**Twin-head gantry submerged arc welder for H-beams**

**Who needs it and why**
- Steelwork shops that make H-beams from plate. They weld the long web-to-flange fillets one at a time and turn the beam between runs.
- They want one operator to lay two fillets at once, one on each of two beams lying side by side. The beam supports, and whatever the machine runs on, are part of the order.

**The work**
- Webs 300 to 1,000 mm deep; flanges 200 to 400 mm wide and 12 to 20 mm thick, never wider than two-thirds of the web depth.
- Up to 12 m long and 3 t.
- Seams wander up to 30 mm each way sideways and 40 mm in height.

**Performance**
- 700 A continuous per head on 4 mm wire.
- Welding speed 0.3 to 1.2 m/min; return at 2.5 m/min or more.
- At least 25 kg of flux per head; unmelted flux is recovered during the weld.
- Coils up to 80 kg, 300 or 420 mm bore.

**Site**
- Indoor concrete floor, with flux dust and hot slag.
- Strip 6 m wide with doors open, 21 m long and 4.5 m high.
- Walkway of at least 850 mm between the two beams' supports.
- The 5 t hall crane sets the machine up, and lifts beams straight up from both sides.
- An overhead festoon brings 380 V three-phase (150 kW) in one 54 mm cable, air at 6 bar and the welding return.

**Safety**
- Loss of current or air must not drop a head.
- Emergency stops end all motion and both arcs.

**Making and price**
- 40 a year, each to a single customer's order.
- Mid-priced: cost matters, but a crooked weld costs the customer more.
- The maker is a steel fabrication and machine shop. Its mill takes pieces up to 2 m long, and there is no budget for dies or casting patterns.

# The design

Positions across the track are measured from its middle, heights from the floor.

**Decisions**

1. **Turn the joint into a trough.** With the web horizontal, the pool sags onto one plate and loose flux rolls off. At 45 degrees the web and flange form a trough that holds both. A powered turning rig would do this too, but must clamp 3 t over 12 m. Fixed V-racks need only the crane.

2. **Size the racks by the largest beam.** The long face is 1,287 mm for the 1,000 mm web, and the short one 495 mm for the 400 mm flange. Thirteen frames at 1,200 mm make each row. If only five carry a 3 t beam, each takes 5.9 kN, or 4.2 kN square to the long arm. At mid-span (1,116 mm) that gives 1.17 kN m and 35 MPa in a 100 x 50 x 6 channel. The rows leave a 980 mm aisle.

3. **Straddle both rows with one portal.** A boom from one rail would reach 1.2 and 2.8 m to the seams. Two heads of about 3 kN each make 12 kN m, which needs 24 kN of ballast on a 0.5 m lever; the two rectifiers weigh only 8 kN. The portal has a 4,000 mm gauge and a 200 x 300 x 10 front beam. Its second moment is 1.15 x 10^8 mm4, so both heads, 1.3 m from the legs, add only 0.28 mm of sag. Rectifiers, vacuum units and wire ride on the deck, which keeps the cables to the heads short.

4. **Use three 6 m rails.** Two would leave under 10 m of travel, and four would not fit the strip. Three give 15.2 m between the limit switches. At the far end the heads stand about 40 mm past the rows, so the crane can reach every beam.

5. **Drive both sides and steer on one rail.** With wire and flux the portal weighs about 3.7 t, or 9.1 kN a wheel on average. At a friction of 0.19 each driven wheel grips with about 1.7 kN, against a rolling resistance of about 0.4 kN a side. Full grip is 210 N m at the axle; the reducer is rated 500 N m. A 1,400 rpm motor, 365:1 and a 250 mm wheel give 3.0 m/min at 50 Hz, so welding runs at 5 to 20 Hz. Guide wheels grip the right rail at two places 2,075 mm apart. If one side jams, 1.7 kN over the gauge puts 3.3 kN on them. With a 90 mm lever that is about 280 MPa in the 22 mm stud shank, so the studs are 42CrMo4 and not S235. The left wheels are 80 mm wide on a 51 mm head, which absorbs gauge errors.

6. **Crank sideways, lift by motor.** The range of flanges moves the seam by less than 80 mm across. At 4.7 mm a turn that is at most 17 turns of a self-locking worm, so a motor isn't worth its price. Height changes at every run, because the head must rise out of the trough. An arm with flux weighs about 2 kN, or 60 N m at the 60 mm pinion; the double worm reducer is rated 230 N m. It lifts at 17 mm/s over 700 mm. A screw would offer its nut to the flux dust, so it's a rack.

7. **Get straight guides without a long mill.** The 4.2 m beam doesn't fit the mill. Its C45 V-guides are therefore separate 1,900 mm bars on 3 mm peelable shims, set true at each screw. The 1,750 mm arm does fit, so its seats are milled after welding. Rollers on studs with 1 mm eccentricity take up the play.

8. **Let the head feel the seam.** Flux hides the arc from the operator, and optical tracking would raise the price. Two spool wheels ride on the web and flange; their waist clears the weld. An air cylinder gives 100 mm of vertical float. Its 63 mm bore and 20 mm rod lift 1,680 N at 6 bar. Sideways, an aluminium block slides 40 mm each way on two 30 mm rods. Its springs add 1.3 N/mm, so at full stroke the wheels push against 52 N, plus the drag of cables and hoses, which has to be measured. On a 300 x 200 beam with 20 mm flanges the upper flange's edge stands 116 mm from the torch, and the guide frame's trim screw reaches 83 mm.

9. **Keep torch and feeder in line, and insulated.** The wire feeder sits on the same laminate block as the copper torch, so the 4 mm wire runs straight at every trim. Trim is 25 mm each way across and in height.

10. **Circulate the flux by weight and suction.** Flux falls from the hopper through a 3 mm sieve and a hose to a tube just ahead of the wire. A nozzle behind the torch returns it to the hopper, where the inlet turns it along the wall. Below the exhaust mouth the hopper holds about 31 litres, or 31 kg at 1 kg/l.

11. **Fail still.** The lifts have self-locking reducers and spring brakes. The float valve shuts both cylinder ports without current. Either stop button drops the main contactor and the controller's output supply. The welding leads are 240 mm2 for 700 A without pause in free air.

**How the pieces are made**
- Portal, racks and arms: S235 tube, channel, angle and plate, sawn or cut, welded, then drilled and tapped. No piece needs a die.
- Wheels, rollers, pinions, guides and racks: C45, turned or milled, hardened where they run.
- Hopper: DC01, a rolled barrel on a spun cone. Boxes and cabinet: laser-cut and folded.
- Torch and tip: turned copper. Insulators: phenolic laminate, sawn and drilled.
- Bought: rails, bearings, reducers, motors, cylinders, valves, feeders, rectifiers, vacuum units, drag chains and switchgear.

**Assembly and service**
- Anchor the track; set the travel beams on the rails.
- Bolt on the legs through 22 mm holes, which give the M16 bolts 3 mm each way. On the floor, shim the deck's guides and hang its carriages, then crane the deck onto the legs. Square the portal, then ream and dowel it.
- Lower in the arms, set the eccentrics and fit the lift drives.
- Add floats, guide frames, torches, hoppers and flux boxes.
- Crane up the deck units, hang the controls and anchor the racks; run cables and hoses; bond the frame; test the stops.
- In service, the tip unscrews while a spanner holds the torch, and the sieve pulls out as a drawer.

**Check against the brief**
- Beam sizes: met by the racks' faces and the room for the head. The upper flange comes nearest to the float plate on a 540 x 360 section: its edge stands 229 mm from the torch, and the plate reaches 193 mm at full side stroke.
- 12 m length: met, 15.2 m. 3 t: met in the arm check above, 35 MPa where S235 yields at 235.
- Seam wander: met in stroke, 40 mm sideways for 30 and 50 mm in height for 40, from mid-stroke.
- 700 A: met by the rectifier, and by the cable in free air; 1,000 A only half the time. In the drag chain and the arm the cable runs hotter: its temperature there has to be worked out, and a thicker one fitted if need be.
- Welding speed: in the drive's range; steadiness to be tested, as there is no encoder. Return: met, 3.0 m/min.
- Flux: 25 kg met, about 31 kg. Recovery, and flow through the sloping hoses, to be tested.
- Coils: met; the reel pins have a second ring of holes for the 300 mm bore. 80 kg and the reel bend the spindle's 25 mm tail to about 80 MPa, a third of its yield.
- Strip: met, 5.4 m with the cabinet door swinging, under 19 m long with the heads over the near end, and about 3.9 m high.
- Walkway: met between the racks, 980 mm, but not where the control boxes hang.
- Flux dust and hot slag: not shown. Rollers, axles and ball bushes are sealed, but the seam wheels' bearings have to be ordered sealed, the toothed racks need covers, and the flux and suction hoses a proven heat rating.
- Crane: met for access; the portal is about 3.6 t with one coil and no flux, to be weighed.
- Supply: met at 700 A a head, about 176 A or 116 kVA. Both heads at 1,000 A take 242 A or 159 kVA, behind a 250 A breaker; the buyer must say whether the 150 kW line bears that.
- Loss of current or air, and emergency stops: provided for, to be tested.
- Price: not costed.

**Trade-offs I accept**
- The cabinet's back passes the left rack with 34 mm to spare, and 30 mm at its bolt heads. Nobody may stand there, since it can crush a person, and before release the travel must be made to stop when either end of a travel beam or of the cabinet touches someone. This need is missed so far. Contact edges have to reach past the 50 mm buffers and still clear the 100 mm end posts. They must give by more than the portal runs on, which has to be measured, as the travel motors have no brakes. Their leads need a larger cable entry, since its 22 small holes are all taken.
- The control boxes travel in the aisle and fill most of its width under the portal. They can push a person along, so the stop at a touch must cover them too. The buyer has yet to say whether they may block the walkway there; if not, they must hang elsewhere.
- A carriage needs 255 turns for its full 1,200 mm.
- The deck, at 2.3 m, has a ladder but no guard rail, and the arms' tow bars sweep the front edge where one would stand. Whoever changes a coil there can fall, so before release the ladder must give way to a railed platform on wheels, from which coils are changed over the deck's rear edge. This need is missed too. The reel's hoop has to come off before the coil, and its bolt lies about 570 mm in from that edge, on the left only about 80 mm from the vacuum unit. The place of the reels, the hoop's fastening and the platform's height have to be worked out together, and the change of an 80 kg coil tried. The model has neither of these two changes yet: it still has the ladder, and nothing in it stops the travel at a touch.

design.py (build123d, millimetres) builds the pieces and their assembly, and ends with product, the parts list, where each made piece names the folder of its shop programs. Its other words: bodies: what moves as one, the first standing still; joins: how the copies of a body hold; joints: a tree, each at 0 in the pose drawn; stops: copies that meet at the end of a range; couples: gears, screws, belts and cables; springs: their two ends; cables: drawn only; order: each copy with the way it comes from, and how far; show: about six seconds of the product at work; stands: false if it is held, hung or bolted down; mounted: what a wall, door or bench holds; prop: only held or worked on; yearly: how many are made in a year; spec: the ratings, loads, sizes and flows of such a product; drives: what moves each axis; tools: tool points with their payload. Part 1 of 6:

FILE: design.py
"""Twin-head gantry submerged arc welder for H-beams, on its track astride two rows of V-racks."""

import math
from contextlib import contextmanager

from build123d import *

# x runs across the track and y along it; y = 0 is the face of the front beam. Tubes are (width, height, wall).

# Track: 24 kg/m light rail on sole plates
GAUGE = 4000
RAIL_H, RAIL_FOOT, RAIL_HEAD, RAIL_WEB = 107, 92, 51, 11
RAIL_LENGTH, RAILS_A_RUN, TRACK_START = 6000, 3, -7000
TRACK_END = TRACK_START + RAILS_A_RUN * RAIL_LENGTH
SOLE, SOLE_PITCH = (260, 100, 15), 1200
CLIP_X, CLIP_H, ANCHOR_X = 62, 17, 105
FISH_Z, FISH_HOLES, FISH_T = 47, (-160, -60, 60, 160), 14
END_POST, END_POST_H = (100, 100, 6), 560
RAIL_TOP = SOLE[2] + RAIL_H

# V-racks: 45 degree arms of channel on a base
VEE_BASE, VEE_BAR, VEE_TIE = (140, 60, 6), (100, 50, 6), (40, 40, 4)
VEE_INNER, VEE_ROOT, VEE_OUTER = 490, 840, 1750
VEE_PITCH, VEE_FRAMES, VEE_TIE_BAYS = 1200, 13, 4
VEE_FIRST = {-1: -6360, 1: -6660}
VEE_TIE_Z = (195, 720)
VEE_FOOT, RETURN_PAD, RETURN_X = (100, 80, 10), (50, 50, 30), 1300  # anchor lugs, and where the welding return is bolted to each row
VEE_SLANT = VEE_BAR[0] * math.sqrt(2)  # an arm's depth, measured plumb
WORK_WEB, WORK_FLANGE, WORK_T, WORK_Y = 450, 200, (8, 12), (-4650, 600)  # walls and far end

# Travel beams and running gear
SILL, SILL_LENGTH, SILL_Y, SILL_Z = (200, 200, 8), 2240, 600, 480
SILL_TOP = SILL_Z + SILL[1] / 2
CAP_T, BUFFER_D, BUFFER_H = 6, 75, 50
WHEEL_D, WHEEL_W, WHEEL_SEAT, WHEEL_BASE = 250, 80, 50, 1700
AXLE_SEAT = WHEEL_SEAT + 0.07  # seat and bore are ground; the wheel is pressed on
AXLE_Z = RAIL_TOP + WHEEL_D / 2
AXLE_D, AXLE_HALF, AXLE_COLLAR, DRIVE_SEAT = 45, 172, 60, (40, 127)
WHEEL_KEY, DRIVE_KEY = (14, 9, 56, 5.5), (12, 8, 80, 5)  # DIN 6885 A: width, height, length, depth in the shaft
CHEEK_W, CHEEK_T, CHEEK_Z, CHEEK_SLOT = 470, 15, (160, 480), 64
CHEEK_FACE = SILL[0] / 2 + CHEEK_T
UCF_BOLTS, UCF_SIDE, UCF_FLANGE, UCF_RIM, UCF_GRUB_Z = 105, 137, 18, 56.8, 44  # UCF209 flanged bearing
REDUCER_RATIO, REDUCER_W, REDUCER_WORM, REDUCER_TOP = 365, 130, 80, 260  # it hangs on the axle, on the side away from the racks
TORQUE_BOLT, TORQUE_BOSS = (170, 100), (44, 74)
GUIDE_WHEEL_D, GUIDE_WHEEL_Z, GUIDE_WHEEL_AHEAD, GUIDE_PLATE_W = 80, RAIL_TOP - 13, {"front": 190, "rear": 185}, 90
GUIDE_WHEEL_X = (RAIL_HEAD + GUIDE_WHEEL_D) / 2 + 0.5  # play for the rolled rail head, set at the eccentric studs
TRAVEL_SWITCH, TRAVEL_FLAG = (190, 160), (240, 140, 6)  # from the wheel, and height of the sensing face; plate on the track
MOTOR_80 = dict(flange=200, flange_t=11, bolts=165, hole=12, spigot=130, neck=137, shaft=19, shaft_l=40, key=6, body=156, length=237, box_top=124, box=98, brake=0)  # IEC 80 B5
MOTOR_71 = dict(flange=105, flange_t=11, bolts=85, hole=6, spigot=70, neck=105, shaft=14, shaft_l=30, key=5, body=138, length=213, box_top=112, box=84, brake=26)  # IEC 71 B14

# Portal
BEAM, REAR_BEAM, BEAM_LENGTH, BEAM_Z = (200, 300, 10), (200, 300, 8), 4200, 2150
BEAM_BOTTOM, BEAM_TOP = BEAM_Z - BEAM[1] / 2, BEAM_Z + BEAM[1] / 2
DECK_DEPTH, DECK_T, DECK_Y = 1200, 5, (80, 1180)
DECK_TOP = BEAM_TOP + DECK_T
JOIST_X, BEARER_X, BEARER_Z = (-1250, -620, 0, 620, 1250), (-1200, -600, 0, 600, 1200), 2070  # the cables lie on the bearers
LEG, LEG_Y = (150, 150, 8), (140, 1060)
LEG_PLATE, LEG_PLATE_T, PAD_T, LEG_BOLTS = (190, 280), 12, 20, (124, 228)
LEG_HOLE, LEG_WASHER = 22, (17, 40, 6)  # the holes take up 3 mm of the weldments' error each way
DOWEL_HOLE, DOWELS = 11.98, [(0, k * LEG_BOLTS[1] / 2) for k in (-1, 1)]  # ISO 2338; reamed through plate and pad together once the portal is squared
LEG_FOOT = SILL_TOP + PAD_T + LEG_PLATE_T
LEG_LENGTH = BEAM_BOTTOM - PAD_T - LEG_PLATE_T - LEG_FOOT
TIE, TIE_Z = (60, 100, 4), 1550
BRACE, BRACE_RUN, BRACE_PLATE, BRACE_BOLTS = (60, 60, 4), 315, (240, 80, 8), 200
MAST, MAST_Y, MAST_Z, MAST_PLATE, MAST_BOLTS = (80, 80, 4), 300, (2040, 3480), (180, 240, 8), (136, 180)
MAINS_D, MAINS_SOCKET, MAINS_GLAND_L = 54, (63, 70, 16), 45  # M63 x 1.5
CLEAT, CLEAT_Z, CLEAT_WAYS = (80, 30, 44), (2400, 2900, 3400), {"return": (25, 22, 16), "air": (8, 22, 35)}  # behind the mast: diameter, off its middle and off its wall
STILE, STILE_LENGTH, LADDER_Y, LADDER_W, LADDER_FOOT, LADDER_LEAN = (40, 30, 2), 2560, 650, 380, (2450, 440), 7
RUNG_D, RUNG_WALL, RUNG_FIRST, RUNG_PITCH, RUNGS = 20, 2, 30, 340, 6
STRUT, STRUT_Z, STRUT_PLATE, STRUT_BOLTS, HANDLE_L = (30, 30, 2), (540, 2250), (490, 50, 6), 280, 160
STRUT_LENGTHS = tuple(round(LADDER_FOOT[0] - (z - LADDER_FOOT[1]) * math.tan(math.radians(LADDER_LEAN)) - BEAM_LENGTH / 2 + 20) for z in STRUT_Z)
SIGN, SIGN_AT = (720, 158, 1), (40, 2100)

# V-guides, rollers, racks and pinions, shared by the carriages and the arms
GUIDE_W, GUIDE_FLANK, GUIDE_Y, SCREW_PITCH = 30, 8, 35, 240
BEAM_GUIDE_L, ARM_GUIDE_L, GUIDE_SINK = 1900, 1440, 7
GUIDE_SHIM = (60, GUIDE_W, 3)  # the beam is longer than the mill: a shim at each screw is peeled until the guides are straight and parallel
SEAT_W, SEAT_DEPTH, SEAT_RUN_OUT, SEAT_R = GUIDE_W + 0.2, 1.5, 12, 8  # milled into the arm for its guides and its rack
ROLLER_OFF, ROLLER_W, ROLLER_STAND = 70, 36, 90  # roller axis from the guide's seat; width; middle from the plate
ROLLER_D = 2 * (ROLLER_OFF - GUIDE_W + GUIDE_FLANK)
ROLLER_BEARING = (20, 47, 20.6)  # 3204-2RS
STUD_AF, STUD_HEX_L, STUD_SHANK, STUD_THREAD_L, ECCENTRIC = 40, 60, 22, 50, 1
MODULE, PINION_TEETH, TOOTH_FACE, BACKLASH = 3, 20, 30, 0.25
TOOTH_PITCH, PINION_R = math.pi * MODULE, MODULE * PINION_TEETH / 2
BEAM_RACK_L, ARM_RACK_L, RACK_H, RACK_HOLE_Z = 200 * TOOTH_PITCH, 100 * TOOTH_PITCH, 25, -13
RACK_HOLE = 8  # for M6, so that the mesh is set along the whole stroke before the screws are tightened
PINION_BORE, PINION_HUB, PINION_HUB_L, PINION_KEY = 25, 45, 18, (8, 15.8)
RACK_Z = 2190

# Carriage; x points outboard, heights are from the beam's middle
CARRIAGE_X, CARRIAGE_RANGE = 782, (450, 1650)
CARRIAGE, CARRIAGE_T = (510, 750), 20
CARRIAGE_BACK = GUIDE_Y - ROLLER_STAND
CARRIAGE_FRONT = CARRIAGE_BACK - CARRIAGE_T
BEAM_ROLLER_X, ARM_ROLLER_Z = 215, (290, -320)
CROSS_AT, CROSS_RATIO, CROSS_WORM, CROSS_FEET = (-190, RACK_Z - PINION_R - BEAM_Z), 40, (-65, 62), [(x, y) for x in (-48, 48) for y in (88, -132)]
CROSS_SHOULDER = 22  # from the plate's front to the pinion's hub, so that the pinion runs clear of the sign
HANDWHEEL_D, HANDWHEEL_OUT = 160, 105
LIFT_AT, LIFT_RATIOS, LIFT_EARS = (0, 300), (10, 25), [(x, y) for x in (-120, 120) for y in (55, -75)]
LIFT_WORM, LIFT_INPUT, LIFT_SHOULDER = (63, -65), (147, 110, -105), 9
CROSS_STOP, LIFT_STOP, CROSS_BLOCK, ARM_BLOCK = (100, -205), (45, -250), (40, 40, 70), (20, 25, 40)
STOP_POST, LIFT_STOP_D, CARRIAGE_EARTH = (40, 140), 20, (200, 310)
SWITCH_X, SWITCH_Z, SWITCH_L, SWITCH_HOLES, LEAD_HOLE_X = 113, (20, -20), 86, (52, 74), 232
SWITCH_NOSE, FLAG_Y = (18, 20), -134  # the flags pass 3 mm from the nose; guide and arm stay four times its range away

ARM, ARM_Z, ARM_STROKE, ARM_POSE = (140, 100, 8), (1400, 3150), 700, {-1: 0, 1: 35}
ARM_Y = CARRIAGE_FRONT - ROLLER_STAND
ARM_FRONT, ARM_BACK = ARM_Y - ARM[1] / 2, ARM_Y + ARM[1] / 2
ARM_GUIDE_Z, ARM_BOLT_X = 2140, 38
SMALL_TUBE, TOW_Z, TOW_L = (50, 50, 3), 3055, 330
CARRIER, CARRIER_PITCH, CARRIER_R = (96, 50), 56, 150  # drag chain, 74 x 40 inside
CARRIER_LINKS = (17, 7, 21)  # on the deck, in the bend, and up to the tow bar
CARRIER_AT, CARRIER_PAD, CARRIER_PIN, CARRIER_SCREWS = (800, 170), (50, 90, 6), 55, [(0, -24), (0, 24)]  # its end brackets
BEACON_OUT, BEACON_D, BEACON_H = 175, 95, 205
AIR_VALVE_Z, AIR_VALVE_HOLES, VALVE_LEADS, VALVE_LEAD_Z = 1700, 36, (0, -35), 1780

# Flux hopper and flux box
FLUX_Y, HOPPER_Z = -420, 2216
HOPPER_D, HOPPER_T, CONE_H, CONE_TIP, BARREL_H = 285, 2, 364, 24, 590
CONE_ANGLE = math.atan2(HOPPER_D / 2 - CONE_TIP, CONE_H)
BARREL_Z = CONE_H + HOPPER_T * math.sin(CONE_ANGLE)
LID_D, LID_MOUTH, LID_BOLTS, LID_T = 310, 236, 262, (6, 3, 4)  # ring, gasket, lid
GASKET_SQUEEZE, BONDED_SEAL = 0.5, (6.7, 11, 1)
HOSE_PIPE, INLET_Z, INLET_OUT, INLET_LEGS, INLET_BEND = (40, 2), 515, 190, (76, 72), (80, 45)
EXHAUST_SPAN = (-230, 45)
SADDLE_Z, SADDLE_T, HOPPER_PLATE, HOPPER_PLATE_Z, HOPPER_BOLTS = (500, 800), 5, (110, 480, 6), 650, 420
PIPE_G1, PIPE_BORE, PIPE_ENGAGE, NIPPLE_L, VALVE_L = 33.25, 25, 16, 45, 74  # ISO 228 G1
BOX_Z, BOX_W, BOX_DEPTH, BOX_H, BOX_T, BOX_TAPER = 1735, 200, 160, 346, 2, (30, 70)
WINDOW, WINDOW_Z, WINDOW_SLOT, WINDOW_SCREWS = (65, 175), 200, (18, 136), (44, 154)
BOX_FOOT, BOX_FOOT_Z, BOX_BOLTS = (110, 150, 6), 165, 110
SCREEN_SLOT, SCREEN_Z = (120, 30), 295  # the slag sieve is a drawer under the hopper's gate

# Vertical and side floats
FLOAT_OUT, FLOAT_STROKE, SIDE_STROKE = 25, 100, 40
COLUMN_W, COLUMN_T, COLUMN_Z, COLUMN_SHOULDER, COLUMN_L, TANG_W, TANG_HOLES = 140, 20, 940, 465, 640, 70, (490, 550, 610)
TANG_SINK = (15, 9)
SHELF, SHELF_Z, SHELF_SCREW_X = (120, 95, 20), 1375, 45
CYLINDER_Y, CYLINDER_BORE, CYLINDER_SIDE, CYLINDER_L, CYLINDER_CAP, CYLINDER_BOLTS = -280, 63, 75, 221, 40.5, 56.5  # ISO 15552, 63 x 100
FLOAT_Z, FLOAT_PLATE, FLOAT_T, FLOAT_BACK = 1055, (290, -135, 70), 12, -245
FLOAT_FRONT = FLOAT_BACK - FLOAT_T
V_BEARING_D, V_BEARING_W, V_BEARING_X, V_BEARING_Z = 60, 19, 94, (93, -70)
ROD_D, ROD_Y, ROD_Z, ROD_GAP, END_BLOCK = 30, -307, 1025, 140, (78, 200, 20)
LUG, LUG_Z, COUPLER_L = (50, 45, 20), 1130, 100
FLOAT_TOP = LUG_Z + LUG[2] + 12
FLOAT_SWITCH, FLOAT_TRIP = (12, 50), 70  # the float plate covers it over the last 30 mm of its rise, and the lift then goes no lower
SIDE_BLOCK, SIDE_SCREWS, BALL_BUSH = (130, 200, 60), (72, 60), (45, 64)  # LM30UU, rated 1570 N and 2740 N at rest; 1150 N each with the leading wheel alone down
BALL_BUSH_SEAT = BALL_BUSH[0] + 0.03
SPRING_POCKET = (22, 40)
SPRING_SEAT = SIDE_BLOCK[0] / 2 - SPRING_POCKET[1]
SPRING_L = FLOAT_PLATE[0] / 2 - END_BLOCK[2] - SPRING_SEAT
SIDE_SPRING, REEL_SPRING = (1.6, 20, 16, 150), (3, 44, 4, 62)  # wire, outside, active coils, free length
BRACKET_BACK, BRACKET_W, BRACKET_Z, GUSSET = (180, 200, 12), 110, 42, (125, 150, 8)
BRACKET_Y = ROD_Y - SIDE_BLOCK[2] / 2 - BRACKET_BACK[2]
PIVOT_Y, PIVOT_D, BOSS_D, BOSS_L, BOSS_SPIGOT, PIVOT_BUSH = -565, 20, 50, 35, 40, (20, 23, 16.5, 30, 1.5)
SWIVEL, SWIVEL_POSE, SWIVEL_CLAMP_R = 10, {-1: -8, 1: 0}, 60
PIVOT_BACK = 75  # behind the torch, so that the wire comes straight down to the feeder

# Guide frame; heights are from the underside of its top plate, and the aisle lies toward -x
FRAME_L, FRAME_T, FRAME_TOP_W, FRAME_TOP_T = 300, 8, 130, 12
FRAME_OUTLINE = [(87.5, 0), (87.5, -155), (65, -178), (65, -340), (70, -350), (70, -445), (50, -475), (50, -520), (30, -520), (22, -492)]
FRAME_HOLES = [(-110, 75), (-223, 55), (-327, 55), (-413, 58)]
RUNNER_X, RUNNER_T, RUNNER_Z = 50, 10, (-520, -478)
SEAM_WHEEL_D, SEAM_WHEEL_W, SEAM_WHEEL_AT, SEAM_BEARING = 80, 96, (220, -530), (12, 28, 8)
SEAM_SPACER, SEAM_PIN_PLAY = (13, 16), 2  # tube between the bearings; room on the pin for the welded runners to be wide, filled by shims
SIDE_BAR_X, SIDE_BAR_H, TRIM_Z, TRIM = 57, 40, -385, 25
TRIM_BLOCK_Y, TRIM_BLOCK_Z, TRIM_BAR_Y, TRIM_BAR_D, TRIM_SCREW_Y, CLAMP_Y = (-42, 82), (-28, 60), 62, 16, 32, -28
SEAM_SEAT, TRIM_BAR_HOLE = SEAM_BEARING[1] - 0.02, TRIM_BAR_D - 0.03  # press fits
TRIM_BLOCK_W, TRIM_STUD = 2 * (SIDE_BAR_X - TRIM), 150
TORCH_D, TORCH_BORE, TORCH_NECK, TORCH_L, TORCH_STUD, WIRE_D = 25, 8, 22, 250, 25, 4
TORCH_TOP, TORCH_COLLAR, TORCH_FLATS = TRIM_Z + TRIM_BLOCK_Z[1] + TRIM, (28, 16), 24
COLLAR_Z = TORCH_L - 2 * TRIM - (TRIM_BLOCK_Z[1] - TRIM_BLOCK_Z[0])
TIP_L, TIP_HEX, TIP_STUD = 27, (18, 12), 14
SOCKET_NECK, SOCKET_L, SOCKET_STUD, CONDUIT_D, SOCKET_SLOT = 16, 50, 12, 10, 24
SPRING_WASHER = (16.3, 31.5, 1.75)
LUG_TURN = 45  # the welding lug points outboard and back
SLEEVE, SLEEVE_Y, SLEEVE_Z = (40, 30), (-92, 24), -520
SLEEVE_INLET, FLUX_MOUTH, FLUX_LEAN = (22, 1.5, 120), (-30, -572), 25  # the flux falls through a full bore, just ahead of the wire
FEED_X, FEED_MOTOR_X, FEED_AXIS, FEED_ROLL_D, FEED_FLANGE_T, FEED_ENDS = -TRIM_BLOCK_W / 2, -110, (22, -115), 40, 10, (-10, -245)
FEED_PLATE, FEED_PLATE_T = [(-85, -8), (-85, -215), (-42, -300), (-42, -357), (82, -357), (82, -300), (104, -215), (104, -100), (135, -60), (135, -8)], 20
FEED_SCREWS, FEED_FOOT_SCREWS = [(-60, -36), (-60, -200), (82, -36), (82, -200)], [(y, -341) for y in (-28, 28, 66)]
FEED_LUG, FEED_LUG_X, FEED_BAR = (47, 40, 8), 79, (115, -30)
NOZZLE_ARM_Z, NOZZLE_REACH, NOZZLE_HOOK_R, NOZZLE_L, CUFF = -460, 150, 38, 260, (50, 36, 22)  # cuff: diameter, length, length on the pipe
FLUX_CUFF, FLUX_HOSE_D, TAIL_BORE = (30, 24, 16), 26, 16
FLUX_HOSE_WAY = {-1: [(-140, 100, 180), (-80, -90, -200)], 1: [(-160, 150, 180), (-150, 100, -115), (-45, -95, -325)]}  # beside the float, then round the feeder; steep all the way, since the flux runs by its weight
NOZZLE_AT = {-1: ((-440, -780, 775), (-0.3, -0.2, -0.93)), 1: ((150, -1190, 95.1), (0.5, -0.82, -0.27))}  # off their arms: mouth, and the way they point

# On the deck
TERMINAL_Y, TERMINAL_Z = -25, 200  # in the rectifier
RECTIFIER, RECTIFIER_Y, RECTIFIER_FEET, RECTIFIER_X = (690, 750, 1170), 675, (540, 810), {-1: -1660, 1: 1592}
DECK_PAD = (50, 50, 12)
UNIT_Z = DECK_TOP + DECK_PAD[2]
VACUUM, VACUUM_X, VACUUM_Y, VACUUM_FEET = (480, 530, 705), 880, 600, (380, 590)
VACUUM_INLET = (0, -VACUUM[1] / 2 - 55, 380)
DECK_WINDOWS = [(1640, 650, 300, 420), (VACUUM_X, VACUUM_Y, 80, 80), (480, 280, 100, 130)]  # cable ways: x, y, width, depth
DECK_EARTH, DECK_BOND = (1100, 256), (1130, 760)
REEL_D, REEL_W, REEL_T, REEL_Z, REEL_X, REEL_Y, REEL_YAW = 620, 150, 4, 2635, {-1: -360, 1: 275}, 700, 20
REEL_HOLES, REEL_PINS, REEL_HUB, REEL_BUSH = (175, 160), (200, 20), (50, 156), (30, 34, 26, 42, 2)
SMALL_COIL_BORE = 300  # the pins move to a second ring of holes for the 25 kg coil of ISO 544
REEL_POST, REEL_POST_X, SPINDLE_TAIL, SPINDLE_SPAN, REEL_SPRING_L = (40, 40, 4), -145, 25, (-205, 115), 38
REEL_FOOT, REEL_FOOT_BOLTS = (120, 170, 10), (80, 130)
REEL_POST_Z = UNIT_Z + REEL_FOOT[2]
BRAKE_WASHER = (35.5, 50, 3)  # sprung against the reel, so that it does not overrun
HOOP_D, HOOP_W, HOOP_H, HOOP_R, COIL_D = 14, 370, 420, 28, 540
HOSE_EYE, WIRE_EYE, EYE_REACH = (24, 4), (12, 10), 28

# Controls
CASE, CASE_T, CASE_LIP, CASE_Y, CASE_SCREWS, CASE_BOLTS = (370, 260, 150), 2, 26, 952, (330, 228), 260
BUTTON_BOX_Z, WELD_BOX_Z, WELD_BOX_X, GLAND_AT = 1720, 1458, 186, (92, 36)
HANGER, HANGER_PLATE, HANGER_BOLTS, HANGER_BAR = (100, 60, 4), (200, 130, 10), (160, 84), (60, 8)
HANGER_Y = CASE_Y + CASE[2] + HANGER_BAR[1] + HANGER[1] / 2
BUTTON_PITCH, BUTTON_ROWS = (55, 46), ("GGGGGG", "RRYYYY", "Y..RYG", "YWWGYE")  # green, red, yellow, white, emergency stop
WELD_BUTTONS, WELD_KNOBS, WELD_METERS = [("G", 50, 75), ("R", 105, 75), ("R", -80, -70), ("G", -10, -70)], [(-65, 0), (55, 0)], [(-110, 75), (-40, 75)]
DISPLAY, DISPLAY_AT, METER = (78, 40), (-55, -28), (56, 44)
BOARD, BOARD_HOLES, STANDOFF_H = (140, 100, 1.6), (124, 84), 10
POWER_PLUGS, PLUG_PEGS, INTERLOCK_PLUG = (50, 35.7), (12.3, 59.3), (12, 45)  # Mega-Fit headers for the supply and the motor
CABINET, CABINET_AT, CABINET_T, CABINET_LIP, CABINET_FOOT, CABINET_BOLTS = (400, 740, 770), (-1984, 600), 2, 34, (360, 30, 50), (140, 440)
PANEL, PANEL_SCREWS, PANEL_STAND = (664, 720, 4), (620, 690), 20
DOOR_AXIS, DOOR_SWING, HINGE_Z, HINGE_SCREWS = (CABINET[0] / 2 + 6, -CABINET[1] / 2 - 6), 120, (-280, 280), [(-30, -18), (-30, 18)]
DOOR_LOCK, DOOR_STOP_BUTTON, DOOR_EARTH = (315, 0), (-200, 200), (-280, -340)
ENTRY, ENTRY_X, POLE_X, BOND_AT = (100, 700), 104, -134, (60, -300)  # the cables come in behind the door, and cross under the roof to their terminals
DEVICES = {  # on the cabinet's panel: width, height, depth and place
    "Main breaker": ((105, 165, 110), [(275, 132)]),
    "Main contactor": ((105, 196, 152), [(275, -88)]),
    "Distribution block": ((105, 80, 100), [(275, -258)]),
    "Rectifier breaker": ((81, 90, 78), [(160, 150), (70, 150)]),
    "Branch breaker": ((54, 90, 75), [(90, -70), (34, -70), (-22, -70), (-90, -70)]),
    "Earth bar": ((60, 130, 75), [(-160, -80)]),
    "Control transformer": ((120, 130, 120), [(-265, -80)]),
    "Frequency converter": ((90, 170, 150), [(70, -255), (-40, -255)]),
    "Reversing contactor": ((95, 90, 95), [(-45, 55), (-150, 55)]),
    "Vacuum contactor": ((50, 90, 90), [(-235, 55), (-295, 55)]),
    "Power supply": ((86, 125, 128), [(-160, -255), (-265, -255)]),
    "Logic controller": ((150, 90, 82), [(-75, 170)]),
    "Safety relay": ((45, 90, 114), [(-185, 170)]),
    "Control supply": ((40, 90, 100), [(-240, 170)]),
    "Terminal strip": ((300, 50, 80), [(-172, 290)]),
}

# Grommets: hole, wall and bore
ARM_GROMMET, CARRIAGE_GROMMET = (20, ARM[2], 12), (25, CARRIAGE_T, 18)

# Standard fasteners
PITCH = {3: 0.5, 4: 0.7, 5: 0.8, 6: 1, 8: 1.25, 10: 1.5, 12: 1.75, 14: 2, 16: 2, 20: 2.5}
HEXAGON = {3: (5.5, 2, 2.4), 6: (10, 4, 5.2), 8: (13, 5.3, 6.8), 10: (16, 6.4, 8.4), 12: (18, 7.5, 10.8), 14: (21, 8.8, 12.8), 16: (24, 10, 14.8), 20: (30, 12.5, 18)}  # across flats, head, nut
SOCKET = {5: (8.5, 4), 6: (10, 5), 8: (13, 6), 20: (30, 17)}  # head, key
PAN_HEAD = {3: (5.6, 2.4), 4: (8, 3.1), 5: (9.5, 3.7)}
WASHER = {6: (6.4, 12, 1.6), 8: (8.4, 16, 1.6), 10: (10.5, 20, 2), 12: (13, 24, 2.5), 16: (17, 30, 3), 20: (21, 37, 3)}
CLINCH = (5.4, 7.9, 2)  # M4: hole, body and its height
CLEAR = {3: 3.4, 4: 4.5, 5: 5.5, 6: 6.6, 8: 9, 10: 11, 12: 13.5, 16: 17.5}

X, Y, Z = Vector(1, 0, 0), Vector(0, 1, 0), Vector(0, 0, 1)
ORIGIN, CUT = (0, 0, 0), Mode.SUBTRACT


# Features. Each adds to, or cuts from, the part that is being built.


def grid(dx, dy, x=0, y=0):
    """The four corners of a rectangle."""
    return [(x + i * dx / 2, y + j * dy / 2) for i in (-1, 1) for j in (-1, 1)]


def row(length, pitch=SCREW_PITCH):
    """Places at an even pitch, centred on a bar."""
    count = round(length / pitch)
    return [(k - (count - 1) / 2) * pitch for k in range(count)]


def ring(d, count, start=45):
    return [(d / 2 * math.cos(a), d / 2 * math.sin(a)) for a in (math.radians(start + k * 360 / count) for k in range(count))]


def rod(d, length, *starts, way=Z, mode=Mode.ADD):
    with Locations(*[Plane(Vector(p), z_dir=way) for p in starts or [ORIGIN]]):
        Cylinder(d / 2, length, align=(Align.CENTER, Align.CENTER, Align.MIN), mode=mode)


def holes(d, depth, *starts, way=Z):
    rod(d, depth, *starts, way=way, mode=CUT)


def blind(d, depth, *starts, way=Z):
    """Holes that end in the drill's point."""
    core = d - PITCH.get(d, 0)
    holes(d, depth, *starts, way=way)
    with Locations(*[Plane(Vector(p) + way * depth, z_dir=way) for p in starts]):
        Cone(core / 2, 0, 0.3 * core, align=(Align.CENTER, Align.CENTER, Align.MIN), mode=CUT)


def block(x0, x1, y0, y1, z0, z1, mode=Mode.ADD):
    with Locations(((x0 + x1) / 2, (y0 + y1) / 2, (z0 + z1) / 2)):
        Box(abs(x1 - x0), abs(y1 - y0), abs(z1 - z0), mode=mode)


def turned(*profile, mode=Mode.ADD):
    """A profile of (radius, z), revolved about Z."""
    revolve(Face(Wire.make_polygon([(r, 0, z) for r, z in profile])), Axis.Z, mode=mode)


def hexagon(across, z0, z1, mode=Mode.ADD, x=0):
    corners = [(x + u, v, z0) for u, v in ring(across / math.cos(math.pi / 6), 6, 0)]
    extrude(Face(Wire.make_polygon(corners)), z1 - z0, dir=Z, mode=mode)


def keyway(key, shaft_d, z):
    """A round-ended seat for a parallel key, on the shaft's +X side."""
    with BuildSketch(Plane((shaft_d / 2 - key[3], 0, z), x_dir=Z, z_dir=X)) as seat:
        SlotOverall(key[2], key[0])
    extrude(seat.sketch, key[1], mode=CUT)


def mitre(z, angle, keep):
    split(bisect_by=Plane((0, 0, z), z_dir=(-math.tan(math.radians(angle)), 0, 1)), keep=keep)


# Stock shapes


def flat(size, *hole_sets, corner=3):
    """A plate (width, depth, thickness) about the origin, with sets of holes (diameter, places)."""
    with BuildPart() as plate:
        with BuildSketch():
            RectangleRounded(size[0], size[1], corner) if corner else Rectangle(size[0], size[1])
        extrude(amount=size[2])
        for d, places in hole_sets:
            holes(d, size[2], *places)
    return plate.part


def disc(d, thickness, *hole_sets):
    with BuildPart() as plate:
        rod(d, thickness)
        for hole, places in hole_sets:
            holes(hole, thickness, *places)
    return plate.part


def sleeve(bore, d, length):
    return disc(d, length, (bore, [(0, 0)]))


def tube(size, length, mitres=(0, 0)):
    """Rectangular tube along Z from 0; the corner radius is twice the wall."""
    w, h, wall = size
    with BuildPart() as bar:
        with BuildSketch(Plane.XY.offset(-w)):
            RectangleRounded(w, h, 2 * wall)
            RectangleRounded(w - 2 * wall, h - 2 * wall, wall, mode=CUT)
        extrude(amount=length + 2 * w)
        mitre(0, mitres[0], Keep.TOP)
        mitre(length, mitres[1], Keep.BOTTOM)
    return bar.part


def channel(size, length, mitres=(0, 0)):
    """Channel along Z from 0, with its back on y = 0."""
    w, h, wall = size
    with BuildPart() as bar:
        block(-w / 2, w / 2, 0, h, -w, length + w)
        block(wall - w / 2, w / 2 - wall, wall, h, -w, length + w, CUT)
        mitre(0, mitres[0], Keep.TOP)
        mitre(length, mitres[1], Keep.BOTTOM)
    return bar.part


def folded(plane, outside, thickness, z0, z1):
    """A strip bent along its outside line, which turns left or right; the inside radius is one thickness."""
    points = [Vector(p) for p in outside]
    lefts = [Z.cross(b - a).normalized() for a, b in zip(points, points[1:])]
    inside = [p + (a + b) * (thickness / (1 + a.dot(b))) for p, a, b in zip(points, [lefts[0], *lefts], [*lefts, lefts[-1]])]
    with BuildPart() as strip:
        with BuildSketch(plane.offset(z0)) as section:
            add(Face(Wire.make_polygon([*points, *inside[::-1]])))
            for p, q, a, b in zip(points[1:], inside[1:], lefts, lefts[1:]):
                for corner, radius in zip((p, q) if a.cross(b).Z > 0 else (q, p), (2 * thickness, thickness)):
                    fillet(section.vertices().sort_by_distance(corner)[0], radius)
        extrude(amount=z1 - z0, dir=plane.z_dir)
    return strip.part


# Track and racks


def make_sole_plate():
    return flat(SOLE, (12, [(-CLIP_X, 0), (CLIP_X, 0)]), (20, [(-ANCHOR_X, 0), (ANCHOR_X, 0)]))  # M16 anchors belong to the floor


def make_end_foot():
    return flat((SOLE[0], SOLE[0], SOLE[2]), (20, grid(2 * ANCHOR_X, 2 * ANCHOR_X)))


def make_end_post():
    return tube(END_POST, END_POST_H)


def make_vee_base():
    return channel(VEE_BASE, VEE_OUTER - VEE_INNER)


def make_vee_foot():
    return flat(VEE_FOOT, (20, [(0, 5)]))  # M16 anchors and the packing that levels the frame belong to the floor


def make_return_pad():
    return flat(RETURN_PAD, (16, [(0, 0)]), corner=0)


def vee_arm_length(tip):
    return (abs(tip - VEE_ROOT) - VEE_SLANT / 2) * math.sqrt(2)


def vee_post_length(tip):
    return abs(tip - VEE_ROOT) - VEE_SLANT - VEE_BAR[0] / 2


def make_vee_long_arm():
    return channel(VEE_BAR, vee_arm_length(VEE_OUTER), (-45, 45))


def make_vee_short_arm():
    return channel(VEE_BAR, vee_arm_length(VEE_INNER), (45, -45))


def make_vee_long_post():
    return channel(VEE_BAR, vee_post_length(VEE_OUTER), (0, -45))


def make_vee_short_post():
    return channel(VEE_BAR, vee_post_length(VEE_INNER), (0, 45))


def make_vee_tie():
    w, h, wall = VEE_TIE
    with BuildPart() as angle:
        block(0, w, 0, h, 0, VEE_TIE_BAYS * VEE_PITCH)
        block(wall, w, wall, h, 0, VEE_TIE_BAYS * VEE_PITCH, CUT)
    return angle.part


# Travel beams


def make_sill():
    with BuildPart() as sill:
        add(tube(SILL, SILL_LENGTH))
        holes(8, SILL[2], *[(SILL[0] / 2, SILL_Z - STRUT_Z[0], SILL_LENGTH / 2 + LADDER_Y - SILL_Y + k * STRUT_BOLTS / 2) for k in (-1, 1)], way=-X)  # ladder
    return sill.part


def make_sill_cap():
    return flat((*SILL[:2], 12), (12, [(0, 0)]), corner=2 * SILL[2])


def cheek(*more_holes):
    with BuildPart() as plate:
        with BuildSketch():
            with Locations((0, sum(CHEEK_Z) / 2 - AXLE_Z)):
                RectangleRounded(CHEEK_W, CHEEK_Z[1] - CHEEK_Z[0], 15)
            with Locations((0, -CHEEK_W / 2)):
                SlotCenterToCenter(CHEEK_W, CHEEK_SLOT, rotation=90, mode=CUT)  # the wheel set goes in from below
        extrude(amount=CHEEK_T)
        for d, places in ((14, grid(UCF_BOLTS, UCF_BOLTS)), *more_holes):
            holes(d, CHEEK_T, *places)
    return plate.part


def make_cheek():
    return cheek()


def make_switch_cheek():
    """It takes a limit switch and the reducer's torque arm, on either hand."""
    switch = [(k * TRAVEL_SWITCH[0], TRAVEL_SWITCH[1] + z - AXLE_Z) for k in (-1, 1) for z in SWITCH_HOLES]
    return cheek((5, switch), (16, [(k * TORQUE_BOLT[0], TORQUE_BOLT[1]) for k in (-1, 1)]))


def make_travel_flag():
    return flat(TRAVEL_FLAG)


def make_guide_wheel_plate():
    return flat((SILL[0], GUIDE_PLATE_W, CARRIAGE_T), (STUD_SHANK, [(k * GUIDE_WHEEL_X, 0) for k in (-1, 1)]), corner=0)


def make_wheel():
    r, half, bore = WHEEL_D / 2, WHEEL_W / 2, WHEEL_SEAT / 2
    with BuildPart() as wheel:
        turned((bore + 1, -half), (r - 3, -half), (r, 3 - half), (r, half - 3), (r - 3, half), (bore + 1, half), (bore, half - 1), (bore, 1 - half))
        block(0, bore + 3.8, -WHEEL_KEY[0] / 2, WHEEL_KEY[0] / 2, -half, half, CUT)
    return wheel.part


def axle(*outer_end):
    r, seat, half = AXLE_D / 2 - 0.01, AXLE_SEAT / 2, WHEEL_W / 2
    with BuildPart() as shaft:
        turned((0, -AXLE_HALF), (r - 1, -AXLE_HALF), (r, 1 - AXLE_HALF), (r, -half - 10), (AXLE_COLLAR / 2, -half - 10), (AXLE_COLLAR / 2, -half), (seat, -half), (seat, half), (seat - 1, half + 3), (r, half + 3), (r, AXLE_HALF - 0.5), (r - 0.5, AXLE_HALF), *outer_end)
        keyway(WHEEL_KEY, WHEEL_SEAT, 0)
    return shaft.part


def make_idler_axle():
    return axle((0, AXLE_HALF))


def make_drive_axle():
    r, end = DRIVE_SEAT[0] / 2 - 0.01, AXLE_HALF + DRIVE_SEAT[1]
    with BuildPart() as shaft:
        add(axle((r, AXLE_HALF), (r, end - 1), (r - 1, end), (0, end)))
        keyway(DRIVE_KEY, DRIVE_SEAT[0], AXLE_HALF + REDUCER_W / 2)
        blind(12, 32, (0, 0, end), way=-Z)
    return shaft.part


# Side frames and deck


def make_leg_pad():
    return flat((*LEG_PLATE, PAD_T), (16, grid(*LEG_BOLTS)), (DOWEL_HOLE, DOWELS), corner=8)


def make_leg_plate():
    return flat((*LEG_PLATE, LEG_PLATE_T), (LEG_HOLE, grid(*LEG_BOLTS)), (DOWEL_HOLE, DOWELS), (20, [(0, 0)]), corner=8)


def make_front_leg():
    return tube(LEG, LEG_LENGTH)


def make_rear_leg():
    with BuildPart() as leg:
        add(tube(LEG, LEG_LENGTH))
        holes(8, LEG[2], *[(-LEG[0] / 2, 0, BEAM_BOTTOM - BRACE_RUN - LEG_FOOT + k * BRACE_BOLTS / 2) for k in (-1, 1)], way=X)  # knee brace
    return leg.part


def make_leg_tie():
    return tube(TIE, LEG_Y[1] - LEG_Y[0] - LEG[1])


def brace_length():
    return (BRACE_RUN - BRACE_PLATE[2]) * math.sqrt(2)


def make_knee_brace():
    return tube(BRACE, brace_length(), (-45, 45))


def make_brace_plate():
    return flat(BRACE_PLATE, (CLEAR[8], [(-BRACE_BOLTS / 2, 0), (BRACE_BOLTS / 2, 0)]))


def beam_guide_screws():
    return [k * BEAM_GUIDE_L / 2 + x for k in (-1, 1) for x in row(BEAM_GUIDE_L)]


def make_front_beam():
    w, h, wall = BEAM
    middle = BEAM_LENGTH / 2 - CAP_T
    with BuildPart() as beam:
        add(tube(BEAM, 2 * middle))
        for k in (-1, 1):
            holes(6, wall, *[(GUIDE_Y - w / 2, k * h / 2, middle + x) for x in beam_guide_screws()], way=-k * Y)
        holes(6, wall, *[(-w / 2, RACK_Z - RACK_HOLE_Z - BEAM_Z, middle + k * BEAM_RACK_L / 2 + x) for k in (-1, 1) for x in row(BEAM_RACK_L)], way=X)
    return beam.part


def make_rear_beam():
    w, h, wall = REAR_BEAM
    middle, across = BEAM_LENGTH / 2 - CAP_T, DECK_DEPTH - w / 2
    brace = GAUGE / 2 - LEG[0] / 2 - BRACE_RUN
    with BuildPart() as beam:
        add(tube(REAR_BEAM, 2 * middle))
        holes(8, wall, *[(LEG_Y[1] - across, -h / 2, middle + s * brace + k * BRACE_BOLTS / 2) for s, k in grid(2, 2)], way=Y)
        holes(8, wall, *[(y - across, -h / 2, middle + x) for x, y in grid(*HANGER_BOLTS, y=HANGER_Y - 20)], way=Y)
    return beam.part


def make_beam_cap():
    return flat((*BEAM[:2], CAP_T), (6, [(0, -100)]), corner=2 * REAR_BEAM[2])  # the hole vents the tube


def make_side_beam():
    return tube(REAR_BEAM, DECK_DEPTH - 2 * BEAM[0])


def make_mast_beam():
    """The right side beam, which carries the mast and the ladder."""
    places = [*grid(*MAST_BOLTS, MAST_Y, BEAM_Z), *[(LADDER_Y + k * STRUT_BOLTS / 2, STRUT_Z[1]) for k in (-1, 1)]]
    with BuildPart() as beam:
        add(make_side_beam())
        holes(8, REAR_BEAM[2], *[(REAR_BEAM[0] / 2, BEAM_Z - z, y - BEAM[0]) for y, z in places], way=-X)
    return beam.part


def make_joist():
    return channel(VEE_BAR, DECK_DEPTH - 2 * BEAM[0])


def make_deck_pad():
    return flat(DECK_PAD, (10, [(0, 0)]))


def make_deck_plate():
    with BuildPart() as deck:
        with BuildSketch():
            with Locations((BEAM_LENGTH / 4 - 12, sum(DECK_Y) / 2)):
                Rectangle(BEAM_LENGTH / 2 - 24, DECK_Y[1] - DECK_Y[0])
            for x, y, w, depth in DECK_WINDOWS:
                with Locations((x, y)):
                    RectangleRounded(w, depth, 20, mode=CUT)
        extrude(amount=DECK_T)
        holes(CLEAR[6], DECK_T, DECK_EARTH)
        holes(CLEAR[10], DECK_T, DECK_BOND)
    return deck.part


def make_cross_stop():
    return flat(CROSS_BLOCK, corner=0)


def make_sign():
    return flat(SIGN)


def make_mast():
    with BuildPart() as mast:
        add(tube(MAST, MAST_Z[1] - MAST_Z[0]))
        holes(6, MAST[2], *[(0, MAST[1] / 2, z - MAST_Z[0]) for z in CLEAT_Z], way=-Y)
    return mast.part


def make_mast_cap():
    return flat((*MAST[:2], CAP_T), (MAINS_SOCKET[1] + 0.4, [(0, 0)]), corner=2 * MAST[2])


def make_mast_plate():
    return flat(MAST_PLATE, (CLEAR[8], grid(*MAST_BOLTS)))


def make_stile():
    with BuildPart() as stile:
        add(tube(STILE, STILE_LENGTH))
        holes(RUNG_D, STILE[1], *[(0, -STILE[1] / 2, RUNG_FIRST + k * RUNG_PITCH) for k in range(RUNGS)], way=Y)
    return stile.part


def make_rung():
    return sleeve(RUNG_D - 2 * RUNG_WALL, RUNG_D, LADDER_W + STILE[1])


def make_lower_strut():
    return tube(STRUT, STRUT_LENGTHS[0])


def make_upper_strut():
    return tube(STRUT, STRUT_LENGTHS[1])


def make_ladder_handle():
    return tube(STRUT, HANDLE_L)


def make_strut_plate():
    return flat(STRUT_PLATE, (CLEAR[8], [(-STRUT_BOLTS / 2, 0), (STRUT_BOLTS / 2, 0)]))


# Guides, rollers and gears


def guide(length):
    half, top = GUIDE_W / 2, GUIDE_W / 2 - GUIDE_FLANK
    with BuildPart() as bar:
        with BuildSketch(Plane.YZ):
            Polygon((-half, 0), (half, 0), (half, GUIDE_W - GUIDE_FLANK), (top, GUIDE_W), (-top, GUIDE_W), (-half, GUIDE_W - GUIDE_FLANK), align=None)
        extrude(amount=length / 2, both=True)
        with Locations(*[(x, 0, GUIDE_W) for x in row(length)]):
            CounterBoreHole(CLEAR[6] / 2, 5.5, GUIDE_SINK)
    return bar.part


def make_beam_guide():
    return guide(BEAM_GUIDE_L)


def make_arm_guide():
    return guide(ARM_GUIDE_L)


def roller(tread):
    """A roller about its middle: bearing seat, shoulder and DIN 472 groove."""
    half, seat, face = ROLLER_W / 2, ROLLER_BEARING[1] / 2, ROLLER_BEARING[2] / 2
    bore = [(seat + 0.5, half), (seat, half - 0.5), (seat, face + 1.85), (24.75, face + 1.85), (24.75, face), (seat, face), (seat, -face), (20, -face), (20, -half)]
    with BuildPart() as wheel:
        turned(*tread, *bore)
    return wheel.part


def make_v_roller():
    r, half, flank = ROLLER_D / 2, ROLLER_W / 2, GUIDE_W / 2
    return roller([(r - 1, -half), (r, 1 - half), (r, -flank), (r - 10, 10 - flank), (r - 10, flank - 10), (r, flank), (r, half - 1), (r - 1, half)])


def make_guide_wheel():
    r, half = GUIDE_WHEEL_D / 2, ROLLER_W / 2
    return roller([(r - 2, -half), (r, 2 - half), (r, half - 2), (r - 2, half)])


def stud_journal():
    """The stud's outline from its hexagon to its tip, with a DIN 471 groove."""
    r, low, high = ROLLER_BEARING[0] / 2 + 0.005, ROLLER_STAND - ROLLER_BEARING[2] / 2, ROLLER_STAND + ROLLER_BEARING[2] / 2
    return [(13, STUD_HEX_L), (13, low), (r, low), (r, high), (9.5, high), (9.5, high + 1.3), (r, high + 1.3), (r, high + 3.2), (r - 0.5, high + 3.7)]


def stud_shank():
    r = STUD_SHANK / 2 - 0.03
    return [(8.3, -STUD_THREAD_L), (10, 1.7 - STUD_THREAD_L), (10, -15), (r - 0.5, -15), (r, -14.5), (r, 0)]


def make_roller_stud():
    """Turning the hexagon moves the roller and takes up the play."""
    with BuildPart() as stud:
        turned((0, STUD_HEX_L), *stud_journal(), (0, stud_journal()[-1][1]))
        hexagon(STUD_AF, 0, STUD_HEX_L)
        revolve(Face(Wire.make_polygon([(r - ECCENTRIC, 0, z) for r, z in [(0, -STUD_THREAD_L), *stud_shank(), (0, 0)]])), Axis((-ECCENTRIC, 0, 0), Z))
    return stud.part


def rack(length):
    """Teeth up, pitch line on z = 0; both ends lie in the middle of a tooth, so that racks butt."""
    lean, gaps = math.tan(math.radians(20)), row(length, TOOTH_PITCH)
    gap = [(-TOOTH_PITCH / 4 - MODULE * lean, MODULE), (1.25 * MODULE * lean - TOOTH_PITCH / 4, -1.25 * MODULE)]
    teeth = [(middle + u, z) for middle in gaps for u, z in (*gap, *[(-u, z) for u, z in gap[::-1]])]
    with BuildPart() as bar:
        with BuildSketch(Plane.XZ):
            Polygon((-length / 2, MODULE - RACK_H), (length / 2, MODULE - RACK_H), (length / 2, MODULE), *teeth[::-1], (-length / 2, MODULE), align=None)
        extrude(amount=TOOTH_FACE / 2, both=True)
        holes(RACK_HOLE, TOOTH_FACE, *[(x, -TOOTH_FACE / 2, RACK_HOLE_Z) for x in row(length)], way=Y)
    return bar.part


def make_beam_rack():
    return rack(BEAM_RACK_L)


def make_arm_rack():
    return rack(ARM_RACK_L)


def pinion_blank():
    tip, bore, end = PINION_R + MODULE, PINION_BORE / 2, PINION_HUB_L + TOOTH_FACE
    return [(PINION_HUB / 2 - 1, 0), (PINION_HUB / 2, 1), (PINION_HUB / 2, PINION_HUB_L), (tip, PINION_HUB_L), (tip, end)], [(bore + 0.5, 0), (bore, 0.5), (bore, end - 0.5), (bore + 0.5, end)]


def make_pinion():
    base, root, tip = PINION_R * math.cos(math.radians(20)), PINION_R - 1.25 * MODULE, PINION_R + MODULE
    involute = lambda r: math.sqrt((r / base) ** 2 - 1) - math.acos(base / r)
    half_gap = lambda r: (TOOTH_PITCH + 2 * BACKLASH) / 4 / PINION_R - involute(PINION_R) + involute(max(r, base))
    flank = lambda side, radii: [(r * math.cos(half_gap(r)), side * r * math.sin(half_gap(r))) for r in radii]
    radii = [base + (tip + 0.5 - base) * k / 5 for k in range(6)]
    outer, inner = pinion_blank()
    with BuildPart() as pinion:
        turned(*outer, *inner[::-1])
        with BuildSketch(mode=Mode.PRIVATE) as gap:
            with BuildLine():
                for side in (-1, 1):
                    Spline(*flank(side, radii))
                Polyline(*flank(-1, [base, root]), *flank(1, [root, base]))
                Line(*flank(-1, radii[-1:]), *flank(1, radii[-1:]))
            make_face()
        with BuildSketch(Plane.XY.offset(PINION_HUB_L)):
            with PolarLocations(0, PINION_TEETH, 180 / PINION_TEETH):
                add(gap.sketch)
        extrude(amount=TOOTH_FACE, mode=CUT)
        block(0, PINION_KEY[1], -PINION_KEY[0] / 2, PINION_KEY[0] / 2, 0, PINION_HUB_L + TOOTH_FACE, CUT)
        holes(6, PINION_HUB / 2, (0, 0, PINION_HUB_L / 2), way=X)  # set screw on the key
    return pinion.part


def stud_places():
    return grid(2 * BEAM_ROLLER_X, BEAM[1] + 2 * (GUIDE_SHIM[2] + ROLLER_OFF)), [(k * (ARM[0] / 2 - SEAT_DEPTH + ROLLER_OFF), z) for k in (-1, 1) for z in ARM_ROLLER_Z]


def make_carriage_plate():
    """One plate serves both sides, turned over."""
    moved = lambda places, by: [(x + by[0], y + by[1]) for x, y in places]
    return flat(
        (*CARRIAGE, CARRIAGE_T),
        (STUD_SHANK, sum(stud_places(), [])),
        (70, [CROSS_AT, LIFT_AT]),  # the pinions pass through
        (10, moved(CROSS_FEET, CROSS_AT)),
        (CLEAR[8], moved(LIFT_EARS, LIFT_AT)),
        (CLEAR[16], [CROSS_STOP]),
        (LIFT_STOP_D, [LIFT_STOP]),
        (6, [CARRIAGE_EARTH]),
        (CARRIAGE_GROMMET[0], [(LEAD_HOLE_X, 0)]),
        (5, [(SWITCH_X + x, z) for x in SWITCH_HOLES for z in SWITCH_Z]),
        corner=6,
    )


def make_stop_post():
    with BuildPart() as post:
        rod(*STOP_POST)
        blind(16, 28, ORIGIN)
    return post.part


# Arms


def arm_seats(side):
    """The middle of each milled seat, with X along the arm and Z out of it, and its length."""
    guides = [(Plane((k * ARM[0] / 2, 0, ARM_GUIDE_Z - ARM_Z[0]), x_dir=Z, z_dir=k * X), ARM_GUIDE_L) for k in (-1, 1)]
    rack_middle = (side * (MODULE - RACK_H / 2 - PINION_R + 1), ARM[1] / 2, BEAM_Z + LIFT_AT[1] - ARM_Z[0])
    return [(plane, length + 2 * SEAT_RUN_OUT) for plane, length in (*guides, (Plane(rack_middle, x_dir=Z, z_dir=Y), ARM_RACK_L))]


def arm(side):
    w, h, wall = ARM
    front = lambda places: [(x, -h / 2, z - ARM_Z[0]) for x, z in places]
    with BuildPart() as post:
        add(tube(ARM, ARM_Z[1] - ARM_Z[0]))
        for plane, length in arm_seats(side):
            with BuildSketch(plane) as seat:
                RectangleRounded(length, SEAT_W, SEAT_R)
            extrude(seat.sketch, -SEAT_DEPTH, mode=CUT)
        for k in (-1, 1):
            holes(6, wall, *[(k * w / 2, 0, ARM_GUIDE_Z - ARM_Z[0] + z) for z in row(ARM_GUIDE_L)], way=-k * X)
        holes(6, wall, *[(side * (RACK_HOLE_Z - PINION_R), h / 2, BEAM_Z + LIFT_AT[1] - ARM_Z[0] + z) for z in row(ARM_RACK_L)], way=-Y)
        holes(8, wall, *front((side * FLOAT_OUT, COLUMN_Z + z) for z in TANG_HOLES), way=Y)
        holes(8, wall, *front(grid(2 * ARM_BOLT_X, BOX_BOLTS, y=BOX_Z + BOX_FOOT_Z) + grid(2 * ARM_BOLT_X, HOPPER_BOLTS, y=HOPPER_Z + HOPPER_PLATE_Z)), way=Y)
        holes(4, wall, *front((k * AIR_VALVE_HOLES / 2, AIR_VALVE_Z) for k in (-1, 1)), way=Y)
        holes(ARM_GROMMET[0], wall, *front((x, VALVE_LEAD_Z) for x in VALVE_LEADS), way=Y)
    return post.part


def make_left_arm():
    return arm(-1)


def make_right_arm():
    return arm(1)


def make_arm_block():
    """End stop, flag for the limit switches, and abutment through which the arm hangs on its rack."""
    return flat(ARM_BLOCK, corner=0)


def make_tow_bar():
    return tube(SMALL_TUBE, TOW_L)


def make_carrier_pad():
    return flat(CARRIER_PAD, (5, CARRIER_SCREWS))


def make_beacon_bracket():
    length = BEACON_OUT - ARM[0] / 2 + 25
    return flat((length, 50, 6), (CLEAR[12], [(length / 2 - 25, 0)]), corner=0)

# Hopper and flux box


def make_hopper_cone():
    inward = Vector(-math.cos(CONE_ANGLE), math.sin(CONE_ANGLE)) * HOPPER_T
    knee = (CONE_TIP + HOPPER_T * (math.tan(CONE_ANGLE) - 1 / math.cos(CONE_ANGLE)), HOPPER_T)
    with BuildPart() as cone:
        with BuildSketch(Plane.XZ) as wall:
            Polygon((PIPE_G1 / 2 + 0.125, 0), (CONE_TIP, 0), (HOPPER_D / 2, CONE_H), Vector(HOPPER_D / 2, CONE_H) + inward, knee, (PIPE_G1 / 2 + 0.125, HOPPER_T), align=None)
            fillet(wall.vertices().sort_by_distance((CONE_TIP, 0, 0))[0], 3 * HOPPER_T)
            fillet(wall.vertices().sort_by_distance((*knee, 0))[0], 2 * HOPPER_T)
        revolve(axis=Axis.Z)
    return cone.part


def make_hopper_barrel():
    with BuildPart() as barrel:
        add(sleeve(HOPPER_D - 2 * HOPPER_T, HOPPER_D, BARREL_H))
        holes(HOSE_PIPE[0] + 0.2, HOPPER_D, (0, 0, INLET_Z), way=X)
    return barrel.part


def make_hopper_inlet():
    """It turns inside the barrel, so that the flux swirls along the wall"""
    radius, angle = INLET_BEND
    with BuildPart() as pipe:
        with BuildLine():
            first = Line(ORIGIN, (-INLET_LEGS[0], 0))
            bend = JernArc(first @ 1, first % 1, radius, -angle)
            Line(bend @ 1, bend @ 1 + bend % 1 * INLET_LEGS[1])
        with BuildSketch(Plane.YZ):
            Circle(HOSE_PIPE[0] / 2)
            Circle(HOSE_PIPE[0] / 2 - HOSE_PIPE[1], mode=CUT)
        sweep()
    return pipe.part


def make_hopper_ring():
    return disc(LID_D, LID_T[0], (LID_MOUTH, [(0, 0)]), (6, ring(LID_BOLTS, 6, 0)))


def make_hopper_gasket():
    return disc(LID_D, LID_T[1], (LID_MOUTH, [(0, 0)]), (CLEAR[6], ring(LID_BOLTS, 6, 0)))


def make_hopper_lid():
    return disc(LID_D, LID_T[2], (HOSE_PIPE[0] + 0.2, [(0, 0)]), (CLEAR[6], ring(LID_BOLTS, 6, 0)))


def make_exhaust_tube():
    return sleeve(HOSE_PIPE[0] - 2 * HOSE_PIPE[1], HOSE_PIPE[0], EXHAUST_SPAN[1] - EXHAUST_SPAN[0])


def eye(size):
    hole, thickness = size
    with BuildPart() as lug:
        with BuildSketch():
            Circle(20)
            Rectangle(24, EYE_REACH, align=(Align.CENTER, Align.MIN))
            Circle(hole / 2, mode=CUT)
        extrude(amount=thickness)
    return lug.part


def make_eye():
    """Hose eye under each lid."""
    return eye(HOSE_EYE)


def make_hopper_saddle():
    with BuildPart() as saddle:
        block(-45, 45, HOPPER_D / 2 - 20, ARM_FRONT - FLUX_Y - HOPPER_PLATE[2], 0, SADDLE_T)
        holes(HOPPER_D, SADDLE_T)
    return saddle.part


def make_hopper_plate():
    return flat(HOPPER_PLATE, (CLEAR[8], grid(2 * ARM_BOLT_X, HOPPER_BOLTS)))


def box_outline():
    half = BOX_DEPTH / 2
    return [(-half, BOX_H), (-half, BOX_TAPER[1]), (-BOX_TAPER[0], 0), (BOX_TAPER[0], 0), (half, BOX_TAPER[1]), (half, BOX_H)]


def make_flux_box_wrap():
    with BuildPart() as wrap:
        add(folded(Plane.YZ, box_outline()[:-1], BOX_T, BOX_T - BOX_W / 2, BOX_W / 2 - BOX_T))
        holes(PIPE_G1 + 0.25, BOX_T)
        with BuildSketch(Plane.XZ.offset(BOX_DEPTH / 2)):
            with Locations((0, WINDOW_Z)):
                SlotOverall(WINDOW_SLOT[1], WINDOW_SLOT[0], rotation=90)
        extrude(amount=-BOX_T, mode=CUT)
        holes(CLINCH[0], BOX_T, *[(x, -BOX_DEPTH / 2, z) for x, z in grid(*WINDOW_SCREWS, y=WINDOW_Z)], way=Y)
    return wrap.part


def box_back_height():
    slope = math.atan2(BOX_TAPER[1], BOX_DEPTH / 2 - BOX_TAPER[0])
    return BOX_H - BOX_TAPER[1] - BOX_T * math.cos(slope)


def make_flux_box_back():
    return flat((BOX_W - 2 * BOX_T, box_back_height(), BOX_T), corner=0)
